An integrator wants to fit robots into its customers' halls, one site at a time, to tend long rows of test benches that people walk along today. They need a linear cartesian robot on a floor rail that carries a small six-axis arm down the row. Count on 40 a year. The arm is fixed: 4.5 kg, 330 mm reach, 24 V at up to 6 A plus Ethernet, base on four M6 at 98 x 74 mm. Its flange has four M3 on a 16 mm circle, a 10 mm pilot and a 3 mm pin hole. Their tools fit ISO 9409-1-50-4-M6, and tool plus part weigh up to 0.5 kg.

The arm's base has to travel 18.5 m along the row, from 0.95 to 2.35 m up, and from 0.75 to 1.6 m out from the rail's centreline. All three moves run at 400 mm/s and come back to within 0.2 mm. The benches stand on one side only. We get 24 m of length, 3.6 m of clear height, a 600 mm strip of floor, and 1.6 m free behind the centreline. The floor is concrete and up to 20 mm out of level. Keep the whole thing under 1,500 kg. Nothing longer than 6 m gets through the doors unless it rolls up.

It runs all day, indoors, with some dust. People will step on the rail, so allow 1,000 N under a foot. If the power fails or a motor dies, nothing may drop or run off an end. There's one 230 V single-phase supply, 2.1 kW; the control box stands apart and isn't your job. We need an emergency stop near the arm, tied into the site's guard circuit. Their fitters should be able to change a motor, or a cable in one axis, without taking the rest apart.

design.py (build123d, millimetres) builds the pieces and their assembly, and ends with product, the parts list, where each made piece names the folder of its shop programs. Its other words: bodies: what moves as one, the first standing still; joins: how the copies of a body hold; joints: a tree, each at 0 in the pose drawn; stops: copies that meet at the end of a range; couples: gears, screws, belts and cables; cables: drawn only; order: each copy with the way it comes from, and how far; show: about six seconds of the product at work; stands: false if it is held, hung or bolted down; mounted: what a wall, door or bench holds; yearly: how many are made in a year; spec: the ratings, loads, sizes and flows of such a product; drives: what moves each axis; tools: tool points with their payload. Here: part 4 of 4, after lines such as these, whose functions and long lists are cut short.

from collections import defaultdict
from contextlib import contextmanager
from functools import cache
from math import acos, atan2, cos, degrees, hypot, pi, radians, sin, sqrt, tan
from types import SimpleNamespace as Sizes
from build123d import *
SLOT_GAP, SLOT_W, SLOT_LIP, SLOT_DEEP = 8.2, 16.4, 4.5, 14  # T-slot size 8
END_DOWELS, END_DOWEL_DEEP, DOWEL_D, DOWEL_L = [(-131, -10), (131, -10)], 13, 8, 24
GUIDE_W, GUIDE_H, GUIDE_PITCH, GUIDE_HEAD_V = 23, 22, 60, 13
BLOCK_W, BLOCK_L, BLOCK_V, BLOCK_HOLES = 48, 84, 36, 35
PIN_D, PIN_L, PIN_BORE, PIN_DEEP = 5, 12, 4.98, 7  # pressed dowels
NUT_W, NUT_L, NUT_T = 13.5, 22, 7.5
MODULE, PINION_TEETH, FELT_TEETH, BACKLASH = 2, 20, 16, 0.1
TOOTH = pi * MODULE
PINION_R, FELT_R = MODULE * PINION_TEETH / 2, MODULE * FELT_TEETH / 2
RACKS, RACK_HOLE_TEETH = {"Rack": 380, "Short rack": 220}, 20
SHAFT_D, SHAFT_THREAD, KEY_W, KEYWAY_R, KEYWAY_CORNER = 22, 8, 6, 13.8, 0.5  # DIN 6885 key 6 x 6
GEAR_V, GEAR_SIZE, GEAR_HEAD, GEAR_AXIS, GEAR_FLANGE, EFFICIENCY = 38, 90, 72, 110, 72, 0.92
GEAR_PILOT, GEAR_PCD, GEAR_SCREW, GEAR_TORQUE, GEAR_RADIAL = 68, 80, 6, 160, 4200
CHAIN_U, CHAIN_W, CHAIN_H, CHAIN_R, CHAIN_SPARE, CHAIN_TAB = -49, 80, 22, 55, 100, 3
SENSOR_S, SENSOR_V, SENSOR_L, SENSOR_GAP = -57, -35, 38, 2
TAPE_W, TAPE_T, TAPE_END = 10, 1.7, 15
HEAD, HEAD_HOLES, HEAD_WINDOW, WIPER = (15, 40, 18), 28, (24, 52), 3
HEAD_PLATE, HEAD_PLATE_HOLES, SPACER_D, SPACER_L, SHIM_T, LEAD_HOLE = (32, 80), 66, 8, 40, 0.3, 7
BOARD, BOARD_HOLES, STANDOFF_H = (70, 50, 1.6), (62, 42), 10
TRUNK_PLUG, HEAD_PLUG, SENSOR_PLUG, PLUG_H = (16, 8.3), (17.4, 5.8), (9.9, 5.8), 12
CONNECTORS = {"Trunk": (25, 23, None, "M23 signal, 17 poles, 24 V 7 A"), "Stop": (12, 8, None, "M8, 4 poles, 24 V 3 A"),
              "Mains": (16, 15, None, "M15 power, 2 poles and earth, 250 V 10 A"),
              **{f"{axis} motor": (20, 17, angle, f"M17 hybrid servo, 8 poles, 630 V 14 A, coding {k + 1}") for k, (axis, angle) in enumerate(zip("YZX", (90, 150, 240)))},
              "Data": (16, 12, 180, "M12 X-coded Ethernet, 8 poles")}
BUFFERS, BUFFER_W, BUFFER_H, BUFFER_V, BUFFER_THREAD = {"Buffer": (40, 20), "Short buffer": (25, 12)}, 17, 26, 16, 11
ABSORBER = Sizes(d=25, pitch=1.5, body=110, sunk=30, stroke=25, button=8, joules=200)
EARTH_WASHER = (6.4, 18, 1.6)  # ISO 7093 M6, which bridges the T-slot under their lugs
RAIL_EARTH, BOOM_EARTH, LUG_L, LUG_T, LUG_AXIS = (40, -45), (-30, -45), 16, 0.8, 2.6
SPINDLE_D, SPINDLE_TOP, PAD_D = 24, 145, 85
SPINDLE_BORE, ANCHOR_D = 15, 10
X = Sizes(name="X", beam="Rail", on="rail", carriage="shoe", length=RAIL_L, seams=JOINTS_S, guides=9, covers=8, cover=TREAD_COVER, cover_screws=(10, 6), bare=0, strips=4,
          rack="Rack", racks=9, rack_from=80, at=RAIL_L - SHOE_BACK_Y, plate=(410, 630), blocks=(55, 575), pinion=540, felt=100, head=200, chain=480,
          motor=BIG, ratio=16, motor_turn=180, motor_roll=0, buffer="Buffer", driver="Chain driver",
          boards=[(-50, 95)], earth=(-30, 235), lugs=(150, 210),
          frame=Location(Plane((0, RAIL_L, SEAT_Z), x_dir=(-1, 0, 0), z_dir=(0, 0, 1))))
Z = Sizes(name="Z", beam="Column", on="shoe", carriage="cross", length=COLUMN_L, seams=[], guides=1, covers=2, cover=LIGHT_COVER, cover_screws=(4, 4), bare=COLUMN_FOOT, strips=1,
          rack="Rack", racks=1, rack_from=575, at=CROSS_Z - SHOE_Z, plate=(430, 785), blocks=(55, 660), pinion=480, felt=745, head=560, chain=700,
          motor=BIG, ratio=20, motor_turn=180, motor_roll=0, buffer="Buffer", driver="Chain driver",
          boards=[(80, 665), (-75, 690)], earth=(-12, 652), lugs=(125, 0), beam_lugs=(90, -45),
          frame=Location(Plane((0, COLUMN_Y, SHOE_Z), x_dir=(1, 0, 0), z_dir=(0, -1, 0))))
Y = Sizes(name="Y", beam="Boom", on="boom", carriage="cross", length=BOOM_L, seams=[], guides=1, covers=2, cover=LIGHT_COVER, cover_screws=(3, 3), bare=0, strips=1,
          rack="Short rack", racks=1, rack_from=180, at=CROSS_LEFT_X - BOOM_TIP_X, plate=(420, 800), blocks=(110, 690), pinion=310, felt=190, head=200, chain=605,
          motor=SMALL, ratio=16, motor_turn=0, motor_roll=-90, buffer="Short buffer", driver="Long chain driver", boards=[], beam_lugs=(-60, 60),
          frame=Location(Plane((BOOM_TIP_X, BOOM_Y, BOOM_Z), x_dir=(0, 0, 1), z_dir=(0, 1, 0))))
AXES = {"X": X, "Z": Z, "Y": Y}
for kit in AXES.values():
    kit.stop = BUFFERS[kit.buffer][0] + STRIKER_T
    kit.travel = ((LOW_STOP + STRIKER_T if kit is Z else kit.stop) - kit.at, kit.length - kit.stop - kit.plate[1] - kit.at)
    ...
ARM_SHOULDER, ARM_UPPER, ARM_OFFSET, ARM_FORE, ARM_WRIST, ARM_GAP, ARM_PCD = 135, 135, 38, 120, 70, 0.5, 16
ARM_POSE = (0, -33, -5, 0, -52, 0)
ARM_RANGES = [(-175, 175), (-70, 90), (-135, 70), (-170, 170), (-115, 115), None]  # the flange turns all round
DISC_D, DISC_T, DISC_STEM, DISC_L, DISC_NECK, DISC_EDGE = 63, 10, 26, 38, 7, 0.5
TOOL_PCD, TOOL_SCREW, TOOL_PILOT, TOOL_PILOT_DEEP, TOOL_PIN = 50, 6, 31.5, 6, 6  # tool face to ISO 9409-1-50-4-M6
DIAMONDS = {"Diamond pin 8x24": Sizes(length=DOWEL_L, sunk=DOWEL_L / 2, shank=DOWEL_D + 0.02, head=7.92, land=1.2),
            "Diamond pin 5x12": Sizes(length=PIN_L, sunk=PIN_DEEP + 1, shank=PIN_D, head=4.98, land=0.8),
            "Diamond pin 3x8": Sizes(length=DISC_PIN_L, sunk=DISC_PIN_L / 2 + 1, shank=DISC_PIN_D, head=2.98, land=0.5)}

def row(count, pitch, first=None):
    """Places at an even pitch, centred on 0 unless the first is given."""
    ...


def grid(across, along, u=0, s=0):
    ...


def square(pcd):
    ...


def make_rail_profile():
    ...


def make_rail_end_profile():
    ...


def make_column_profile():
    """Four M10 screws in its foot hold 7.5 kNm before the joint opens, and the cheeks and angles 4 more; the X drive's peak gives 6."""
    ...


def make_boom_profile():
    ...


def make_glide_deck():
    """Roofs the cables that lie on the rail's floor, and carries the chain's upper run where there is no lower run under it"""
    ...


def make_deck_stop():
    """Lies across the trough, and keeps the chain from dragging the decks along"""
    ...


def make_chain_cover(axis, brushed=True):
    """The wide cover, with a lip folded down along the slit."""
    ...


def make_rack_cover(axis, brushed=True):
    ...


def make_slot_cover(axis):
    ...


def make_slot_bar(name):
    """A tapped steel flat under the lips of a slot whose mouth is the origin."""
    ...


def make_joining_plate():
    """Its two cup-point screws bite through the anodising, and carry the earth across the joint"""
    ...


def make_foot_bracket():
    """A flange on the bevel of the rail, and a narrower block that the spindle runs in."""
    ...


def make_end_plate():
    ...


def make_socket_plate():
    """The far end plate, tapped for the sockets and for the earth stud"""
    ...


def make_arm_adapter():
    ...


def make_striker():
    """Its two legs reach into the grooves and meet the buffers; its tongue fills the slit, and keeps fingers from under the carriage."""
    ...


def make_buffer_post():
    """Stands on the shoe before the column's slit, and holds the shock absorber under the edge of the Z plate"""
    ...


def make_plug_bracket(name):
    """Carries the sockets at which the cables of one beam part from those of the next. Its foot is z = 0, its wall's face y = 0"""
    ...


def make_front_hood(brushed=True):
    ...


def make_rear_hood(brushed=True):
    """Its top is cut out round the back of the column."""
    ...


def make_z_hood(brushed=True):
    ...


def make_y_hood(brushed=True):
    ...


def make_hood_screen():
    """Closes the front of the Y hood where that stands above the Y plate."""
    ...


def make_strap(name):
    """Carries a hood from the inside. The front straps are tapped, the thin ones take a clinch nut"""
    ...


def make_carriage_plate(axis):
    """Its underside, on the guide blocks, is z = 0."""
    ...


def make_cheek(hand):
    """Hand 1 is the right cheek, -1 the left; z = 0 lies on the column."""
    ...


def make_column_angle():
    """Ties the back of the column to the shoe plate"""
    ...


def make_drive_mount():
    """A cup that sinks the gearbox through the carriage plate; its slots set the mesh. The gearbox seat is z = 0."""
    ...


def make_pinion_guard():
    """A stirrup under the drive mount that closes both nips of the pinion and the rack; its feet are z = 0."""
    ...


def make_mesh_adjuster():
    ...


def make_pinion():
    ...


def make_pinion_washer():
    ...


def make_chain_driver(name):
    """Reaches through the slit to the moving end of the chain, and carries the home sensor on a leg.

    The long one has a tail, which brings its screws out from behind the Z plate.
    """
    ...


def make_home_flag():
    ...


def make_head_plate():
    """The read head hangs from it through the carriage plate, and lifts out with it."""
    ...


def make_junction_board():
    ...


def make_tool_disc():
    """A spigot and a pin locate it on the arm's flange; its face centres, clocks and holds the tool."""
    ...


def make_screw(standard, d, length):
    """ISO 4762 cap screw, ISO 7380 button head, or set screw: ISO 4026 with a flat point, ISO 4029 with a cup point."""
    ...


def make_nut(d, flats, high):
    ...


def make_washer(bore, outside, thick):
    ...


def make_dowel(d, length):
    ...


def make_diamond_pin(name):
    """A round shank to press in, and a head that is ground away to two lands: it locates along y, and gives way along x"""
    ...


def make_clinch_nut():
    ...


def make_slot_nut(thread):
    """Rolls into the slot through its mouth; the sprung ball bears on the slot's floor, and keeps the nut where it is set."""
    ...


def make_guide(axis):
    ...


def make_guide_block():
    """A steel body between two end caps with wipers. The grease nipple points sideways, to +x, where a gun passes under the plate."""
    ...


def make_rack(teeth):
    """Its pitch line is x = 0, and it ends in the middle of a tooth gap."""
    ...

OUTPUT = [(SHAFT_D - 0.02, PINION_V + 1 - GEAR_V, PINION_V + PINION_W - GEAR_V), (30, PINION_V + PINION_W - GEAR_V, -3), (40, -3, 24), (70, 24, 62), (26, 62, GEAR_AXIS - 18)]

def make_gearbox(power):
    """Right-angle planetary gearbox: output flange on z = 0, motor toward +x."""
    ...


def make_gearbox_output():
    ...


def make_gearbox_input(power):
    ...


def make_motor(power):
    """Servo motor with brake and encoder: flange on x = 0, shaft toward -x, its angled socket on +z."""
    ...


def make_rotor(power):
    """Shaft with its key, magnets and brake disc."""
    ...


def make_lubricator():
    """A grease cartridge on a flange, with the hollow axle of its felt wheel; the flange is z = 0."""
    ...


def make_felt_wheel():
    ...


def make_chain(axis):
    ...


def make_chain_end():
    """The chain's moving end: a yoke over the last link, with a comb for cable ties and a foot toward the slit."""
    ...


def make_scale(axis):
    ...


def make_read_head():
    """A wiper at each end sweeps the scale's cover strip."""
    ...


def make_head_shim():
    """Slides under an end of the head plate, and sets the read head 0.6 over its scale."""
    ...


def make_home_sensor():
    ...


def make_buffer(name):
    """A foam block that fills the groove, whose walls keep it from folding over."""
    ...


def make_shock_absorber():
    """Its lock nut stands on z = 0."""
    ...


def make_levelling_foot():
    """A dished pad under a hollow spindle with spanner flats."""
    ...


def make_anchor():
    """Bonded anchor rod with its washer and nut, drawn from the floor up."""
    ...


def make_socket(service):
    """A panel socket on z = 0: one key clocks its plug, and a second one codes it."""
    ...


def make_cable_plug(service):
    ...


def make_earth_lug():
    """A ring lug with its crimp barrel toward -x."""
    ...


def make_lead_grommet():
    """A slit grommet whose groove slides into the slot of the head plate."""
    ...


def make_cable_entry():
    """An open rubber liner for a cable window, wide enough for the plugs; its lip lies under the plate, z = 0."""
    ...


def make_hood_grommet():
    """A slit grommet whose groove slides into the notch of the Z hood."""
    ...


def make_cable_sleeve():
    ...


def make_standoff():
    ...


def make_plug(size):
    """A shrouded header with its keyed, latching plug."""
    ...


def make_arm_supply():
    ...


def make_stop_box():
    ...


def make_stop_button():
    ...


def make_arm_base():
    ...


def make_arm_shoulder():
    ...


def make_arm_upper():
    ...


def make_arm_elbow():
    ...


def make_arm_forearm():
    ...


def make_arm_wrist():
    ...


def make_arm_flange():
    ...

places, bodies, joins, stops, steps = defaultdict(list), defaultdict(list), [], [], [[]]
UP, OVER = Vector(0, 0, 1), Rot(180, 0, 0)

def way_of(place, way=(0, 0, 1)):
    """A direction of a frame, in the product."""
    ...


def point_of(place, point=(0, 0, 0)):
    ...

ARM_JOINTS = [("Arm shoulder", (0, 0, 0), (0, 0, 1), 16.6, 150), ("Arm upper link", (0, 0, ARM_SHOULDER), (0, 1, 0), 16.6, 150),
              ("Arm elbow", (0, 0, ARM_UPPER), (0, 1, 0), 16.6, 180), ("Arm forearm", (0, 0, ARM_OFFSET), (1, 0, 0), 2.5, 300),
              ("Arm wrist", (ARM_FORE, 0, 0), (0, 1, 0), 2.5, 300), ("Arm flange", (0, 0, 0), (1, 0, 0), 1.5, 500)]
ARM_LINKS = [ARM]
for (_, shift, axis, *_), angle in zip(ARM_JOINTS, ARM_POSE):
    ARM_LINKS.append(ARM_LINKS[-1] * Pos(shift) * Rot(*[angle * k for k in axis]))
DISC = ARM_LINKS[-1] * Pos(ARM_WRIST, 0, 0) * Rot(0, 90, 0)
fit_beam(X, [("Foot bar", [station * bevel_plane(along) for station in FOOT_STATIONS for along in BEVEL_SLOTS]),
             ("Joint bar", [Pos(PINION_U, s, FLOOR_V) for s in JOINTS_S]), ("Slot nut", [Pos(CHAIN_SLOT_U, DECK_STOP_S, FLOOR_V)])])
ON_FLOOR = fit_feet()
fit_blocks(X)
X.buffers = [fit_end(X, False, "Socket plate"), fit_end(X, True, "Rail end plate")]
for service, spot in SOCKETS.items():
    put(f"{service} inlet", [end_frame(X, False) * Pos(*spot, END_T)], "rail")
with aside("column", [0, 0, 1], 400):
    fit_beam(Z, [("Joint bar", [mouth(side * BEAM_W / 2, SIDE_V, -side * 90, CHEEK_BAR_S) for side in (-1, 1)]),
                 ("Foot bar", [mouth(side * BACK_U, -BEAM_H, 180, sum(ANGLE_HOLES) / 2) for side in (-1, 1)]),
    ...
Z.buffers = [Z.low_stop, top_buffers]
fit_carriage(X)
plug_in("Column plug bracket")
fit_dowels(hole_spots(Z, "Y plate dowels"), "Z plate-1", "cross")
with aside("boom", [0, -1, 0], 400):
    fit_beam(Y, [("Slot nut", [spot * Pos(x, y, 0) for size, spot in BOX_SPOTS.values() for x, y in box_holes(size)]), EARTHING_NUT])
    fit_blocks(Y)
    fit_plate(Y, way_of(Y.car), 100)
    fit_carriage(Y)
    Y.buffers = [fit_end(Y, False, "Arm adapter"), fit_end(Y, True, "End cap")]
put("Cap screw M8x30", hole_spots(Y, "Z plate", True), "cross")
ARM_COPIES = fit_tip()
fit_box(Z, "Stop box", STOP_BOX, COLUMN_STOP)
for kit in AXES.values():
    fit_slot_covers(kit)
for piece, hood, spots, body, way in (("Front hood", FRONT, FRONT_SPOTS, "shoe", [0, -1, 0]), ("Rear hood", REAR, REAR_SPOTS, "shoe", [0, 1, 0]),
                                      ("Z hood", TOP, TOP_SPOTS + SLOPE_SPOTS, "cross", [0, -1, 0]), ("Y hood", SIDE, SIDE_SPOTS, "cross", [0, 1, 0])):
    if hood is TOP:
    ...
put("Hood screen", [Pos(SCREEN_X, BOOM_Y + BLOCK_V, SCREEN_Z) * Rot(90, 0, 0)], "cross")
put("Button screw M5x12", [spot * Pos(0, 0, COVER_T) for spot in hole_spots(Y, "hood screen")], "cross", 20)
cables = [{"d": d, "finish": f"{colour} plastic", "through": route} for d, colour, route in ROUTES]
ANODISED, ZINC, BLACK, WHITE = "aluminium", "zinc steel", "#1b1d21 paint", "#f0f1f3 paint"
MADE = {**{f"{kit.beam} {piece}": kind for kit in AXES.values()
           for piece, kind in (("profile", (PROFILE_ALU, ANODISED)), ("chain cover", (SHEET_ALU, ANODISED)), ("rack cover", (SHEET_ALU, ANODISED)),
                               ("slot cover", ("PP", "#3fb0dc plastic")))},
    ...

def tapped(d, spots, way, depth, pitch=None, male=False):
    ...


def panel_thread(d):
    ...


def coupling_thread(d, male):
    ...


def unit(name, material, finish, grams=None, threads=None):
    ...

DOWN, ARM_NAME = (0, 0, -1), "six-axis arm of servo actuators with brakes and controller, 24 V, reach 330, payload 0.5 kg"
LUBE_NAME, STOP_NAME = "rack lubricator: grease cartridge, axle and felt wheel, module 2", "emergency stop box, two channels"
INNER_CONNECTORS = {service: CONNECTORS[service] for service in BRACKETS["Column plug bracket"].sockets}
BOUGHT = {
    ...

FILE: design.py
    "Dowel 8x24": {"bought": "ISO2338 8x24"}, "Dowel 5x12": {"bought": "ISO2338 5x12"},
    **{name: unit(f"hardened diamond locating pin, {pin.length:g} long, press shank {pin.shank:g}, head {pin.head:g}", "steel", "steel") for name, pin in DIAMONDS.items()},
    "Slot nut": unit("roll-in T-slot nut M5 with sprung ball, slot 8", "steel", ZINC, threads=tapped(5, [(0, 0, -SLOT_LIP)], DOWN, NUT_T)),
    "Earthing nut": unit("roll-in T-slot nut M6 with points that cut through the anodising, slot 8", "steel", ZINC, threads=tapped(6, [(0, 0, -SLOT_LIP)], DOWN, NUT_T)),
    **{f"{kit.beam} guide": unit(f"ball guide rail size 25, {kit.length // kit.guides} long", "steel", "steel") for kit in AXES.values()},
    "Guide block": unit("ball guide block size 25 with wipers and a grease nipple at its side", "steel", "steel", 520,
                        tapped(6, [(u, s, BLOCK_V) for u, s in grid(BLOCK_HOLES, BLOCK_HOLES)], DOWN, 10)),
    **{rack: unit(f"hardened and ground rack, module {MODULE}, {teeth} teeth", "steel", "steel") for rack, teeth in RACKS.items()},
    **{f"{kit.beam} scale": unit(f"self-adhesive absolute magnetic scale tape with stainless cover strip, {kit.length - 2 * TAPE_END} long", "steel", "black plastic")
       for kit in AXES.values()},
    **{f"{kit.beam} {part}": unit(f"energy chain {CHAIN_W} x {CHAIN_H}, R{CHAIN_R}, without camber, with separators, {round(kit.chain_straight + pi * CHAIN_R)} long",
                                  "PA6", "black plastic")
       for kit in AXES.values() for part in ("chain", "chain end")},
    "Read head": unit("absolute magnetic read head with wipers, 24 V, BiSS-C", "zinc", "dark grey paint", 50, tapped(4, [(0, s, 0) for s in row(2, HEAD_HOLES)], DOWN, 9)),
    "Home sensor": unit("inductive sensor M12, 24 V, 4 mm range", "brass", "chrome", 30, tapped(12, [(0, 0, -2)], DOWN, SENSOR_L - 2, 1, True)),
    **{name: unit(f"cellular polyurethane buffer {BUFFER_W} x {BUFFER_H} x {high}, {joules} J, with M6 insert", "TPU", "black rubber",
                  threads=tapped(6, [(0, 0, 0)], UP, BUFFER_THREAD)) for name, (high, joules) in BUFFERS.items()},
    "Shock absorber": unit(f"hydraulic shock absorber M{ABSORBER.d} x {ABSORBER.pitch} with fixed stop and lock nut, stroke {ABSORBER.stroke}, {ABSORBER.joules} J",
                           "steel", "blackened steel", 300, tapped(ABSORBER.d, [(0, 0, 0)], DOWN, ABSORBER.sunk, ABSORBER.pitch, True)),
    "Lubricator": unit(LUBE_NAME, "PA6", "#d9a520 plastic", 220), "Felt wheel": unit(LUBE_NAME, "felt", "#e8e2d0 plastic", 6),
    "Levelling foot": unit("levelling foot, hollow spindle M24 x 1.5, pad 85", "steel", "chrome", threads=tapped(SPINDLE_D, [(0, 0, 42)], UP, SPINDLE_TOP - 58, 1.5, True)),
    "Anchor": unit(f"bonded floor anchor M{ANCHOR_D} with washer and nut", "steel", ZINC),
    # The plugs for the inlets are on the leads of the control box.
    **{f"{service} inlet": unit(f"sealed panel socket IP67, {words}", "brass", "chrome", 2 * thread, panel_thread(thread)) for service, (thread, _, _, words) in CONNECTORS.items()},
    **{f"{service} socket": unit(f"panel socket {words}", "brass", "chrome", 2 * thread, panel_thread(thread) + coupling_thread(shell, True))
       for service, (thread, shell, _, words) in INNER_CONNECTORS.items()},
    **{f"{service} plug": unit(f"cable plug {words}", "brass", "chrome", 3 * shell, coupling_thread(shell, False)) for service, (_, shell, _, words) in INNER_CONNECTORS.items()},
    "Trunk plug": unit("JST PUD header and plug, 14 ways, 3 A", "PA6", "white plastic", 2),
    "Head plug": unit("JST XH header and plug, 6 ways, 3 A", "PA6", "white plastic", 1),
    "Sensor plug": unit("JST XH header and plug, 3 ways, 3 A", "PA6", "white plastic", 1),
    "Standoff": unit("hexagon standoff M3 x 10, male and female", "brass", "brass", threads=tapped(3, [(0, 0, 0)], DOWN, 6, male=True) + tapped(3, [(0, 0, STANDOFF_H)], DOWN, 7)),
    "Arm supply": unit("power supply 230 V to 24 V, 150 W, with fuse", "aluminium", "#2a2c30 paint", 600),
    "Stop box": unit(STOP_NAME, "PC", "#3a3d42 plastic", 160), "Stop button": unit(STOP_NAME, "PC", "#c8202c plastic", 30),
    "Arm base": unit(ARM_NAME, "aluminium", WHITE, 1400), "Arm shoulder": unit(ARM_NAME, "aluminium", WHITE, 750),
    "Arm upper link": unit(ARM_NAME, "aluminium", WHITE, 1050), "Arm elbow": unit(ARM_NAME, "aluminium", WHITE, 700),
    "Arm forearm": unit(ARM_NAME, "aluminium", WHITE, 300), "Arm wrist": unit(ARM_NAME, "aluminium", WHITE, 270),
    "Arm flange": unit(ARM_NAME, "aluminium", ANODISED, 30, tapped(3, [(ARM_WRIST, y, z) for y, z in square(ARM_PCD)], (-1, 0, 0), 6.5))}
for name, kit in AXES.items():
    motor = kit.motor
    servo = f"servo motor 230 V {motor.name}, {motor.torque} Nm at 3000 rpm, up to 6000 rpm, with encoder and 24 V brake of {motor.brake} Nm"
    gears = f"right-angle planetary gearbox {kit.ratio}:1, size {GEAR_SIZE}, {GEAR_TORQUE} Nm, reinforced bearings for {GEAR_RADIAL} N, for motor flange {motor.flange}"
    BOUGHT |= {f"Motor {motor.name}": unit(servo, "aluminium", "black paint", round(0.75 * motor.grams)),
               f"Motor {motor.name} rotor": unit(servo, "steel", "steel", round(0.25 * motor.grams)),
               f"{name} gearbox": unit(gears, "aluminium", "#8d949c paint", 2900, tapped(GEAR_SCREW, [(u, s, 0) for u, s in square(GEAR_PCD)], UP, 16)
                                       + tapped(motor.screw, [(GEAR_FLANGE, y, GEAR_AXIS + z) for y, z in square(motor.pcd)], (-1, 0, 0), 15)),
               f"{name} gearbox output": unit(gears, "steel", "steel", 1300, tapped(SHAFT_THREAD, [(0, 0, OUTPUT[0][1])], UP, 24)),
               f"{name} gearbox input": unit(gears, "steel", "steel", 400)}

joints, couples, drives = [], [], []
for kit, on, moves, sign in ((X, "rail", "shoe", -1), (Z, "shoe", "cross", 1), (Y, "cross", "boom", 1)):
    name, up = kit.name, way_of(kit.frame)
    ends = [round(sign * end, 2) for end in kit.travel]
    joints += [{"name": name, "type": "slide", "on": on, "moves": moves, "at": point_of(kit.car, (0, kit.plate[1] / 2, GUIDE_H / 2)),
                "axis": way_of(kit.frame, (0, -sign if kit is Y else sign, 0)), "range": sorted(ends)},
               *[{"name": f"{name} {part}", "type": "hinge", "on": kit.carriage, "moves": f"{name} {part}", "at": point_of(place), "axis": axis}
                 for part, place, axis in (("pinion", kit.pinion_at, up), ("felt wheel", kit.felt_at, up), ("rotor", kit.motor_at, way_of(kit.motor_at, (1, 0, 0))))]]
    stops += [{"joint": name, "at": end, "between": [striker, buffers[0]]} for end, striker, buffers in zip(ends, kit.strikers, kit.buffers)]
    for part, copy, s, radius in (("pinion", kit.pinion_copy, kit.pinion, PINION_R), ("felt wheel", kit.felt_copy, kit.felt, FELT_R)):
        rack = kit.rack_copies[int((kit.at + s - kit.rack_from) / (RACKS[kit.rack] * TOOTH))]
        couples.append({"follows": f"{name} {part}", "drive": name, "ratio": -sign * degrees(1 / radius), "between": [copy, rack]})
    couples.append({"follows": f"{name} rotor", "drive": f"{name} pinion", "ratio": kit.ratio, "between": [kit.input, kit.output], "unit": True})
    # Force at the rack: the motor's rated torque through the gearing; the peak is what the servo drive is limited to.
    drives.append({"joint": name, "by": kit.motor_copies, "rated": round(kit.motor.torque * kit.ratio * EFFICIENCY * 1000 / PINION_R),
                   "peak": round(kit.motor.peak * 1000 / PINION_R), "speed": 400, "brake": True})
for k, ((piece, _, axis, torque, speed), angle, limits) in enumerate(zip(ARM_JOINTS, ARM_POSE, ARM_RANGES)):
    joints.append({"name": f"arm {k + 1}", "type": "hinge", "on": ARM_JOINTS[k - 1][0].lower() if k else "boom", "moves": piece.lower(),
                   "at": point_of(ARM_LINKS[k + 1]), "axis": way_of(ARM_LINKS[k + 1], axis), **({"range": [limit - angle for limit in limits]} if limits else {})})
    drives.append({"joint": f"arm {k + 1}", "by": ARM_COPIES[k:k + 2], "rated": torque / 2, "peak": torque, "speed": speed, "brake": k < 3})

if __name__ == "__main__":
    assembly = Compound(children=[
        *[place * make_rail_end_profile() for place in places["Rail end profile"]],  # Rail end profile
        *[place * make_rail_profile() for place in places["Rail profile"]],  # Rail profile
        *[place * make_slot_bar("Rail guide bar") for place in places["Rail guide bar"]],  # Rail guide bar
        *[place * make_slot_bar("Rack bar") for place in places["Rack bar"]],  # Rack bar
        *[place * make_slot_bar("Foot bar") for place in places["Foot bar"]],  # Foot bar
        *[place * make_slot_bar("Joint bar") for place in places["Joint bar"]],  # Joint bar
        *[place * make_joining_plate() for place in places["Joining plate"]],  # Joining plate
        *[place * make_home_flag() for place in places["Home flag"]],  # Home flag
        *[place * make_deck_stop() for place in places["Deck stop"]],  # Deck stop
        *[place * make_glide_deck() for place in places["Glide deck"]],  # Glide deck
        *[place * make_rack_cover("X") for place in places["Rail rack cover"]],  # Rail rack cover
        *[place * make_chain_driver("Chain driver") for place in places["Chain driver"]],  # Chain driver
        *[place * make_chain_cover("X") for place in places["Rail chain cover"]],  # Rail chain cover
        *[place * make_foot_bracket() for place in places["Foot bracket"]],  # Foot bracket
        *[place * make_carriage_plate("X") for place in places["X plate"]],  # X plate
        *[place * make_head_plate() for place in places["Head plate"]],  # Head plate
        *[place * make_striker() for place in places["Striker"]],  # Striker
        *[place * make_buffer_post() for place in places["Buffer post"]],  # Buffer post
        *[place * make_mesh_adjuster() for place in places["Mesh adjuster"]],  # Mesh adjuster
        *[place * make_strap("Front strap") for place in places["Front strap"]],  # Front strap
        *[place * make_drive_mount() for place in places["Drive mount"]],  # Drive mount
        *[place * make_pinion() for place in places["Pinion"]],  # Pinion
        *[place * make_pinion_washer() for place in places["Pinion washer"]],  # Pinion washer
        *[place * make_pinion_guard() for place in places["Pinion guard"]],  # Pinion guard
        *[place * make_junction_board() for place in places["Junction board"]],  # Junction board
        *[place * make_socket_plate() for place in places["Socket plate"]],  # Socket plate
        *[place * make_end_plate() for place in places["Rail end plate"]],  # Rail end plate
        *[place * make_column_profile() for place in places["Column profile"]],  # Column profile
        *[place * make_plug_bracket("Column plug bracket") for place in places["Column plug bracket"]],  # Column plug bracket
        *[place * make_plug_bracket("Boom plug bracket") for place in places["Boom plug bracket"]],  # Boom plug bracket
        *[place * make_slot_bar("Column guide bar") for place in places["Column guide bar"]],  # Column guide bar
        *[place * make_rack_cover("Z") for place in places["Column rack cover"]],  # Column rack cover
        *[place * make_chain_cover("Z") for place in places["Column chain cover"]],  # Column chain cover
        *[place * make_carriage_plate("Z") for place in places["Z plate"]],  # Z plate
        *[place * make_strap("Z strap") for place in places["Z strap"]],  # Z strap
        *[place * make_strap("Slope strap") for place in places["Slope strap"]],  # Slope strap
        *[place * make_end_plate() for place in places["End cap"]],  # End cap
        *[place * make_cheek(1) for place in places["Right cheek"]],  # Right cheek
        *[place * make_cheek(-1) for place in places["Left cheek"]],  # Left cheek
        *[place * make_column_angle() for place in places["Column angle"]],  # Column angle
        *[place * make_boom_profile() for place in places["Boom profile"]],  # Boom profile
        *[place * make_slot_bar("Boom guide bar") for place in places["Boom guide bar"]],  # Boom guide bar
        *[place * make_slot_bar("Short rack bar") for place in places["Short rack bar"]],  # Short rack bar
        *[place * make_rack_cover("Y") for place in places["Boom rack cover"]],  # Boom rack cover
        *[place * make_chain_driver("Long chain driver") for place in places["Long chain driver"]],  # Long chain driver
        *[place * make_chain_cover("Y") for place in places["Boom chain cover"]],  # Boom chain cover
        *[place * make_carriage_plate("Y") for place in places["Y plate"]],  # Y plate
        *[place * make_strap("Y strap") for place in places["Y strap"]],  # Y strap
        *[place * make_arm_adapter() for place in places["Arm adapter"]],  # Arm adapter
        *[place * make_tool_disc() for place in places["Tool disc"]],  # Tool disc
        *[place * make_slot_cover("X") for place in places["Rail slot cover"]],  # Rail slot cover
        *[place * make_slot_cover("Z") for place in places["Column slot cover"]],  # Column slot cover
        *[place * make_slot_cover("Y") for place in places["Boom slot cover"]],  # Boom slot cover
        *[place * make_front_hood() for place in places["Front hood"]],  # Front hood
        *[place * make_rear_hood() for place in places["Rear hood"]],  # Rear hood
        *[place * make_z_hood() for place in places["Z hood"]],  # Z hood
        *[place * make_y_hood() for place in places["Y hood"]],  # Y hood
        *[place * make_hood_screen() for place in places["Hood screen"]],  # Hood screen
        *[place * make_slot_nut(5) for place in places["Slot nut"]],  # Slot nut
        *[place * make_slot_nut(6) for place in places["Earthing nut"]],  # Earthing nut
        *[place * make_guide("X") for place in places["Rail guide"]],  # Rail guide
        *[place * make_rack(RACKS["Rack"]) for place in places["Rack"]],  # Rack
        *[place * make_scale("X") for place in places["Rail scale"]],  # Rail scale
        *[place * make_chain("X") for place in places["Rail chain"]],  # Rail chain
        *[place * make_chain_end() for place in places["Rail chain end"]],  # Rail chain end
        *[place * make_clinch_nut() for place in places["Clinch nut"]],  # Clinch nut
        *[place * make_home_sensor() for place in places["Home sensor"]],  # Home sensor
        *[place * make_nut(12, 18, 6) for place in places["Sensor nut"]],  # Sensor nut
        *[place * make_levelling_foot() for place in places["Levelling foot"]],  # Levelling foot
        *[place * make_nut(SPINDLE_D, 36, 12) for place in places["Lock nut"]],  # Lock nut
        *[place * make_anchor() for place in places["Anchor"]],  # Anchor
        *[place * make_guide_block() for place in places["Guide block"]],  # Guide block
        *[place * make_lead_grommet() for place in places["Lead grommet"]],  # Lead grommet
        *[place * make_head_shim() for place in places["Head shim"]],  # Head shim
        *[place * make_read_head() for place in places["Read head"]],  # Read head
        *[place * make_washer(4.3, SPACER_D, SPACER_L) for place in places["Head spacer"]],  # Head spacer
        *[place * make_cable_entry() for place in places["Cable entry"]],  # Cable entry
        *[place * make_shock_absorber() for place in places["Shock absorber"]],  # Shock absorber
        *[place * make_gearbox(X.motor.name) for place in places["X gearbox"]],  # X gearbox
        *[place * make_gearbox_output() for place in places["X gearbox output"]],  # X gearbox output
        *[place * make_gearbox_input(X.motor.name) for place in places["X gearbox input"]],  # X gearbox input
        *[place * make_motor("750 W") for place in places["Motor 750 W"]],  # Motor 750 W
        *[place * make_rotor("750 W") for place in places["Motor 750 W rotor"]],  # Motor 750 W rotor
        *[place * make_washer(8.4, 16, 1.6) for place in places["Washer M8"]],  # Washer M8
        *[place * make_nut(6, 10, 5.2) for place in places["Nut M6"]],  # Nut M6
        *[place * make_felt_wheel() for place in places["Felt wheel"]],  # Felt wheel
        *[place * make_lubricator() for place in places["Lubricator"]],  # Lubricator
        *[place * make_washer(*EARTH_WASHER) for place in places["Earth washer"]],  # Earth washer
        *[place * make_washer(6.4, 11, LUG_T) for place in places["Lock washer"]],  # Lock washer
        *[place * make_earth_lug() for place in places["Earth lug"]],  # Earth lug
        *[place * make_standoff() for place in places["Standoff"]],  # Standoff
        *[place * make_plug(TRUNK_PLUG) for place in places["Trunk plug"]],  # Trunk plug
        *[place * make_plug(HEAD_PLUG) for place in places["Head plug"]],  # Head plug
        *[place * make_plug(SENSOR_PLUG) for place in places["Sensor plug"]],  # Sensor plug
        *[place * make_buffer("Buffer") for place in places["Buffer"]],  # Buffer
        *[place * make_screw("ISO4762", 6, 20) for place in places["Earth stud"]],  # Earth stud
        *[place * make_nut(6, 10, 5.2) for place in places["Earth nut"]],  # Earth nut
        *[place * make_socket("Trunk") for place in places["Trunk inlet"]],  # Trunk inlet
        *[place * make_socket("Stop") for place in places["Stop inlet"]],  # Stop inlet
        *[place * make_socket("Mains") for place in places["Mains inlet"]],  # Mains inlet
        *[place * make_socket("Y motor") for place in places["Y motor inlet"]],  # Y motor inlet
        *[place * make_socket("Z motor") for place in places["Z motor inlet"]],  # Z motor inlet
        *[place * make_socket("X motor") for place in places["X motor inlet"]],  # X motor inlet
        *[place * make_socket("Data") for place in places["Data inlet"]],  # Data inlet
        *[place * make_socket("Stop") for place in places["Stop socket"]],  # Stop socket
        *[place * make_socket("Mains") for place in places["Mains socket"]],  # Mains socket
        *[place * make_socket("Y motor") for place in places["Y motor socket"]],  # Y motor socket
        *[place * make_socket("Z motor") for place in places["Z motor socket"]],  # Z motor socket
        *[place * make_socket("Data") for place in places["Data socket"]],  # Data socket
        *[place * make_cable_plug("Stop") for place in places["Stop plug"]],  # Stop plug
        *[place * make_cable_plug("Mains") for place in places["Mains plug"]],  # Mains plug
        *[place * make_cable_plug("Y motor") for place in places["Y motor plug"]],  # Y motor plug
        *[place * make_cable_plug("Z motor") for place in places["Z motor plug"]],  # Z motor plug
        *[place * make_cable_plug("Data") for place in places["Data plug"]],  # Data plug
        *[place * make_dowel(DOWEL_D, DOWEL_L) for place in places["Dowel 8x24"]],  # Dowel 8x24
        *[place * make_diamond_pin("Diamond pin 8x24") for place in places["Diamond pin 8x24"]],  # Diamond pin 8x24
        *[place * make_guide("Z") for place in places["Column guide"]],  # Column guide
        *[place * make_scale("Z") for place in places["Column scale"]],  # Column scale
        *[place * make_chain("Z") for place in places["Column chain"]],  # Column chain
        *[place * make_chain_end() for place in places["Column chain end"]],  # Column chain end
        *[place * make_gearbox(Z.motor.name) for place in places["Z gearbox"]],  # Z gearbox
        *[place * make_gearbox_output() for place in places["Z gearbox output"]],  # Z gearbox output
        *[place * make_gearbox_input(Z.motor.name) for place in places["Z gearbox input"]],  # Z gearbox input
        *[place * make_guide("Y") for place in places["Boom guide"]],  # Boom guide
        *[place * make_rack(RACKS["Short rack"]) for place in places["Short rack"]],  # Short rack
        *[place * make_scale("Y") for place in places["Boom scale"]],  # Boom scale
        *[place * make_chain("Y") for place in places["Boom chain"]],  # Boom chain
        *[place * make_chain_end() for place in places["Boom chain end"]],  # Boom chain end
        *[place * make_gearbox(Y.motor.name) for place in places["Y gearbox"]],  # Y gearbox
        *[place * make_gearbox_output() for place in places["Y gearbox output"]],  # Y gearbox output
        *[place * make_gearbox_input(Y.motor.name) for place in places["Y gearbox input"]],  # Y gearbox input
        *[place * make_motor("400 W") for place in places["Motor 400 W"]],  # Motor 400 W
        *[place * make_rotor("400 W") for place in places["Motor 400 W rotor"]],  # Motor 400 W rotor
        *[place * make_buffer("Short buffer") for place in places["Short buffer"]],  # Short buffer
        *[place * make_dowel(PIN_D, PIN_L) for place in places["Dowel 5x12"]],  # Dowel 5x12
        *[place * make_diamond_pin("Diamond pin 5x12") for place in places["Diamond pin 5x12"]],  # Diamond pin 5x12
        *[place * make_diamond_pin("Diamond pin 3x8") for place in places["Diamond pin 3x8"]],  # Diamond pin 3x8
        *[place * make_arm_base() for place in places["Arm base"]],  # Arm base
        *[place * make_arm_shoulder() for place in places["Arm shoulder"]],  # Arm shoulder
        *[place * make_arm_upper() for place in places["Arm upper link"]],  # Arm upper link
        *[place * make_arm_elbow() for place in places["Arm elbow"]],  # Arm elbow
        *[place * make_arm_forearm() for place in places["Arm forearm"]],  # Arm forearm
        *[place * make_arm_wrist() for place in places["Arm wrist"]],  # Arm wrist
        *[place * make_arm_flange() for place in places["Arm flange"]],  # Arm flange
        *[place * make_cable_sleeve() for place in places["Cable sleeve"]],  # Cable sleeve
        *[place * make_stop_box() for place in places["Stop box"]],  # Stop box
        *[place * make_stop_button() for place in places["Stop button"]],  # Stop button
        *[place * make_arm_supply() for place in places["Arm supply"]],  # Arm supply
        *[place * make_hood_grommet() for place in places["Hood grommet"]],  # Hood grommet
        *[place * make_screw("ISO7380", 3, 6) for place in places["Button screw M3x6"]],  # Button screw M3x6
        *[place * make_screw("ISO7380", 4, 8) for place in places["Button screw M4x8"]],  # Button screw M4x8
        *[place * make_screw("ISO7380", 5, 12) for place in places["Button screw M5x12"]],  # Button screw M5x12
        *[place * make_screw("ISO7380", 5, 16) for place in places["Button screw M5x16"]],  # Button screw M5x16
        *[place * make_screw("ISO7380", 5, 8) for place in places["Button screw M5x8"]],  # Button screw M5x8
        *[place * make_screw("ISO7380", 6, 12) for place in places["Button screw M6x12"]],  # Button screw M6x12
        *[place * make_screw("ISO7380", 6, 16) for place in places["Button screw M6x16"]],  # Button screw M6x16
        *[place * make_screw("ISO7380", 6, 20) for place in places["Button screw M6x20"]],  # Button screw M6x20
        *[place * make_screw("ISO7380", 6, 25) for place in places["Button screw M6x25"]],  # Button screw M6x25
        *[place * make_screw("ISO7380", 8, 25) for place in places["Button screw M8x25"]],  # Button screw M8x25
        *[place * make_screw("ISO4762", 10, 35) for place in places["Cap screw M10x35"]],  # Cap screw M10x35
        *[place * make_screw("ISO4762", 3, 12) for place in places["Cap screw M3x12"]],  # Cap screw M3x12
        *[place * make_screw("ISO4762", 4, 50) for place in places["Cap screw M4x50"]],  # Cap screw M4x50
        *[place * make_screw("ISO4762", 5, 16) for place in places["Cap screw M5x16"]],  # Cap screw M5x16
        *[place * make_screw("ISO4762", 5, 20) for place in places["Cap screw M5x20"]],  # Cap screw M5x20
        *[place * make_screw("ISO4762", 6, 20) for place in places["Cap screw M6x20"]],  # Cap screw M6x20
        *[place * make_screw("ISO4762", 6, 25) for place in places["Cap screw M6x25"]],  # Cap screw M6x25
        *[place * make_screw("ISO4762", 6, 30) for place in places["Cap screw M6x30"]],  # Cap screw M6x30
        *[place * make_screw("ISO4762", 8, 25) for place in places["Cap screw M8x25"]],  # Cap screw M8x25
        *[place * make_screw("ISO4762", 8, 30) for place in places["Cap screw M8x30"]],  # Cap screw M8x30
        *[place * make_screw("ISO4029", 6, 12) for place in places["Set screw M6x12"]],  # Set screw M6x12
        *[place * make_screw("ISO4026", 6, 30) for place in places["Set screw M6x30"]],  # Set screw M6x30
    ])

product = {
    "name": "RE 3.3 three-axis linear robot on a floor rail",
    "yearly": 40,
    "pieces": {**{name: {"folder": name.lower().replace(" ", "_"), "material": material, "finish": finish} for name, (material, finish) in MADE.items()}, **BOUGHT},
    "bodies": dict(bodies),
    "joins": joins,
    "joints": joints,
    "stops": stops,
    "couples": couples,
    "drives": drives,
    "tools": [{"on": "Tool disc-1", "at": point_of(DISC, (0, 0, DISC_L)), "payload_kg": 0.5}],
    "cables": cables,
    "order": steps[0],
    "stands": False,
    "mounted": ON_FLOOR,
    "show": [{"move": {"X": 2500, "Z": -750, "Y": 600}, "seconds": 1.6},
             {"move": {"arm 2": 60, "arm 3": -40, "arm 4": 90, "arm 5": 70, "arm 1": 120, "arm 6": 150}, "seconds": 1},
             {"move": {"X": 10500, "Z": 800, "Y": -450, "arm 1": -60, "arm 2": 0, "arm 3": 0}, "seconds": 2},
             {"move": {"X": 0, "Z": 0, "Y": 0, "arm 1": 0, "arm 4": 0, "arm 5": 0, "arm 6": 0}, "seconds": 2}],
    "spec": {"grams": 1200000, "volts": 230, "watts": 2100, "mates": [["Tool disc-1", f"PCD {TOOL_PCD}"]]},
}
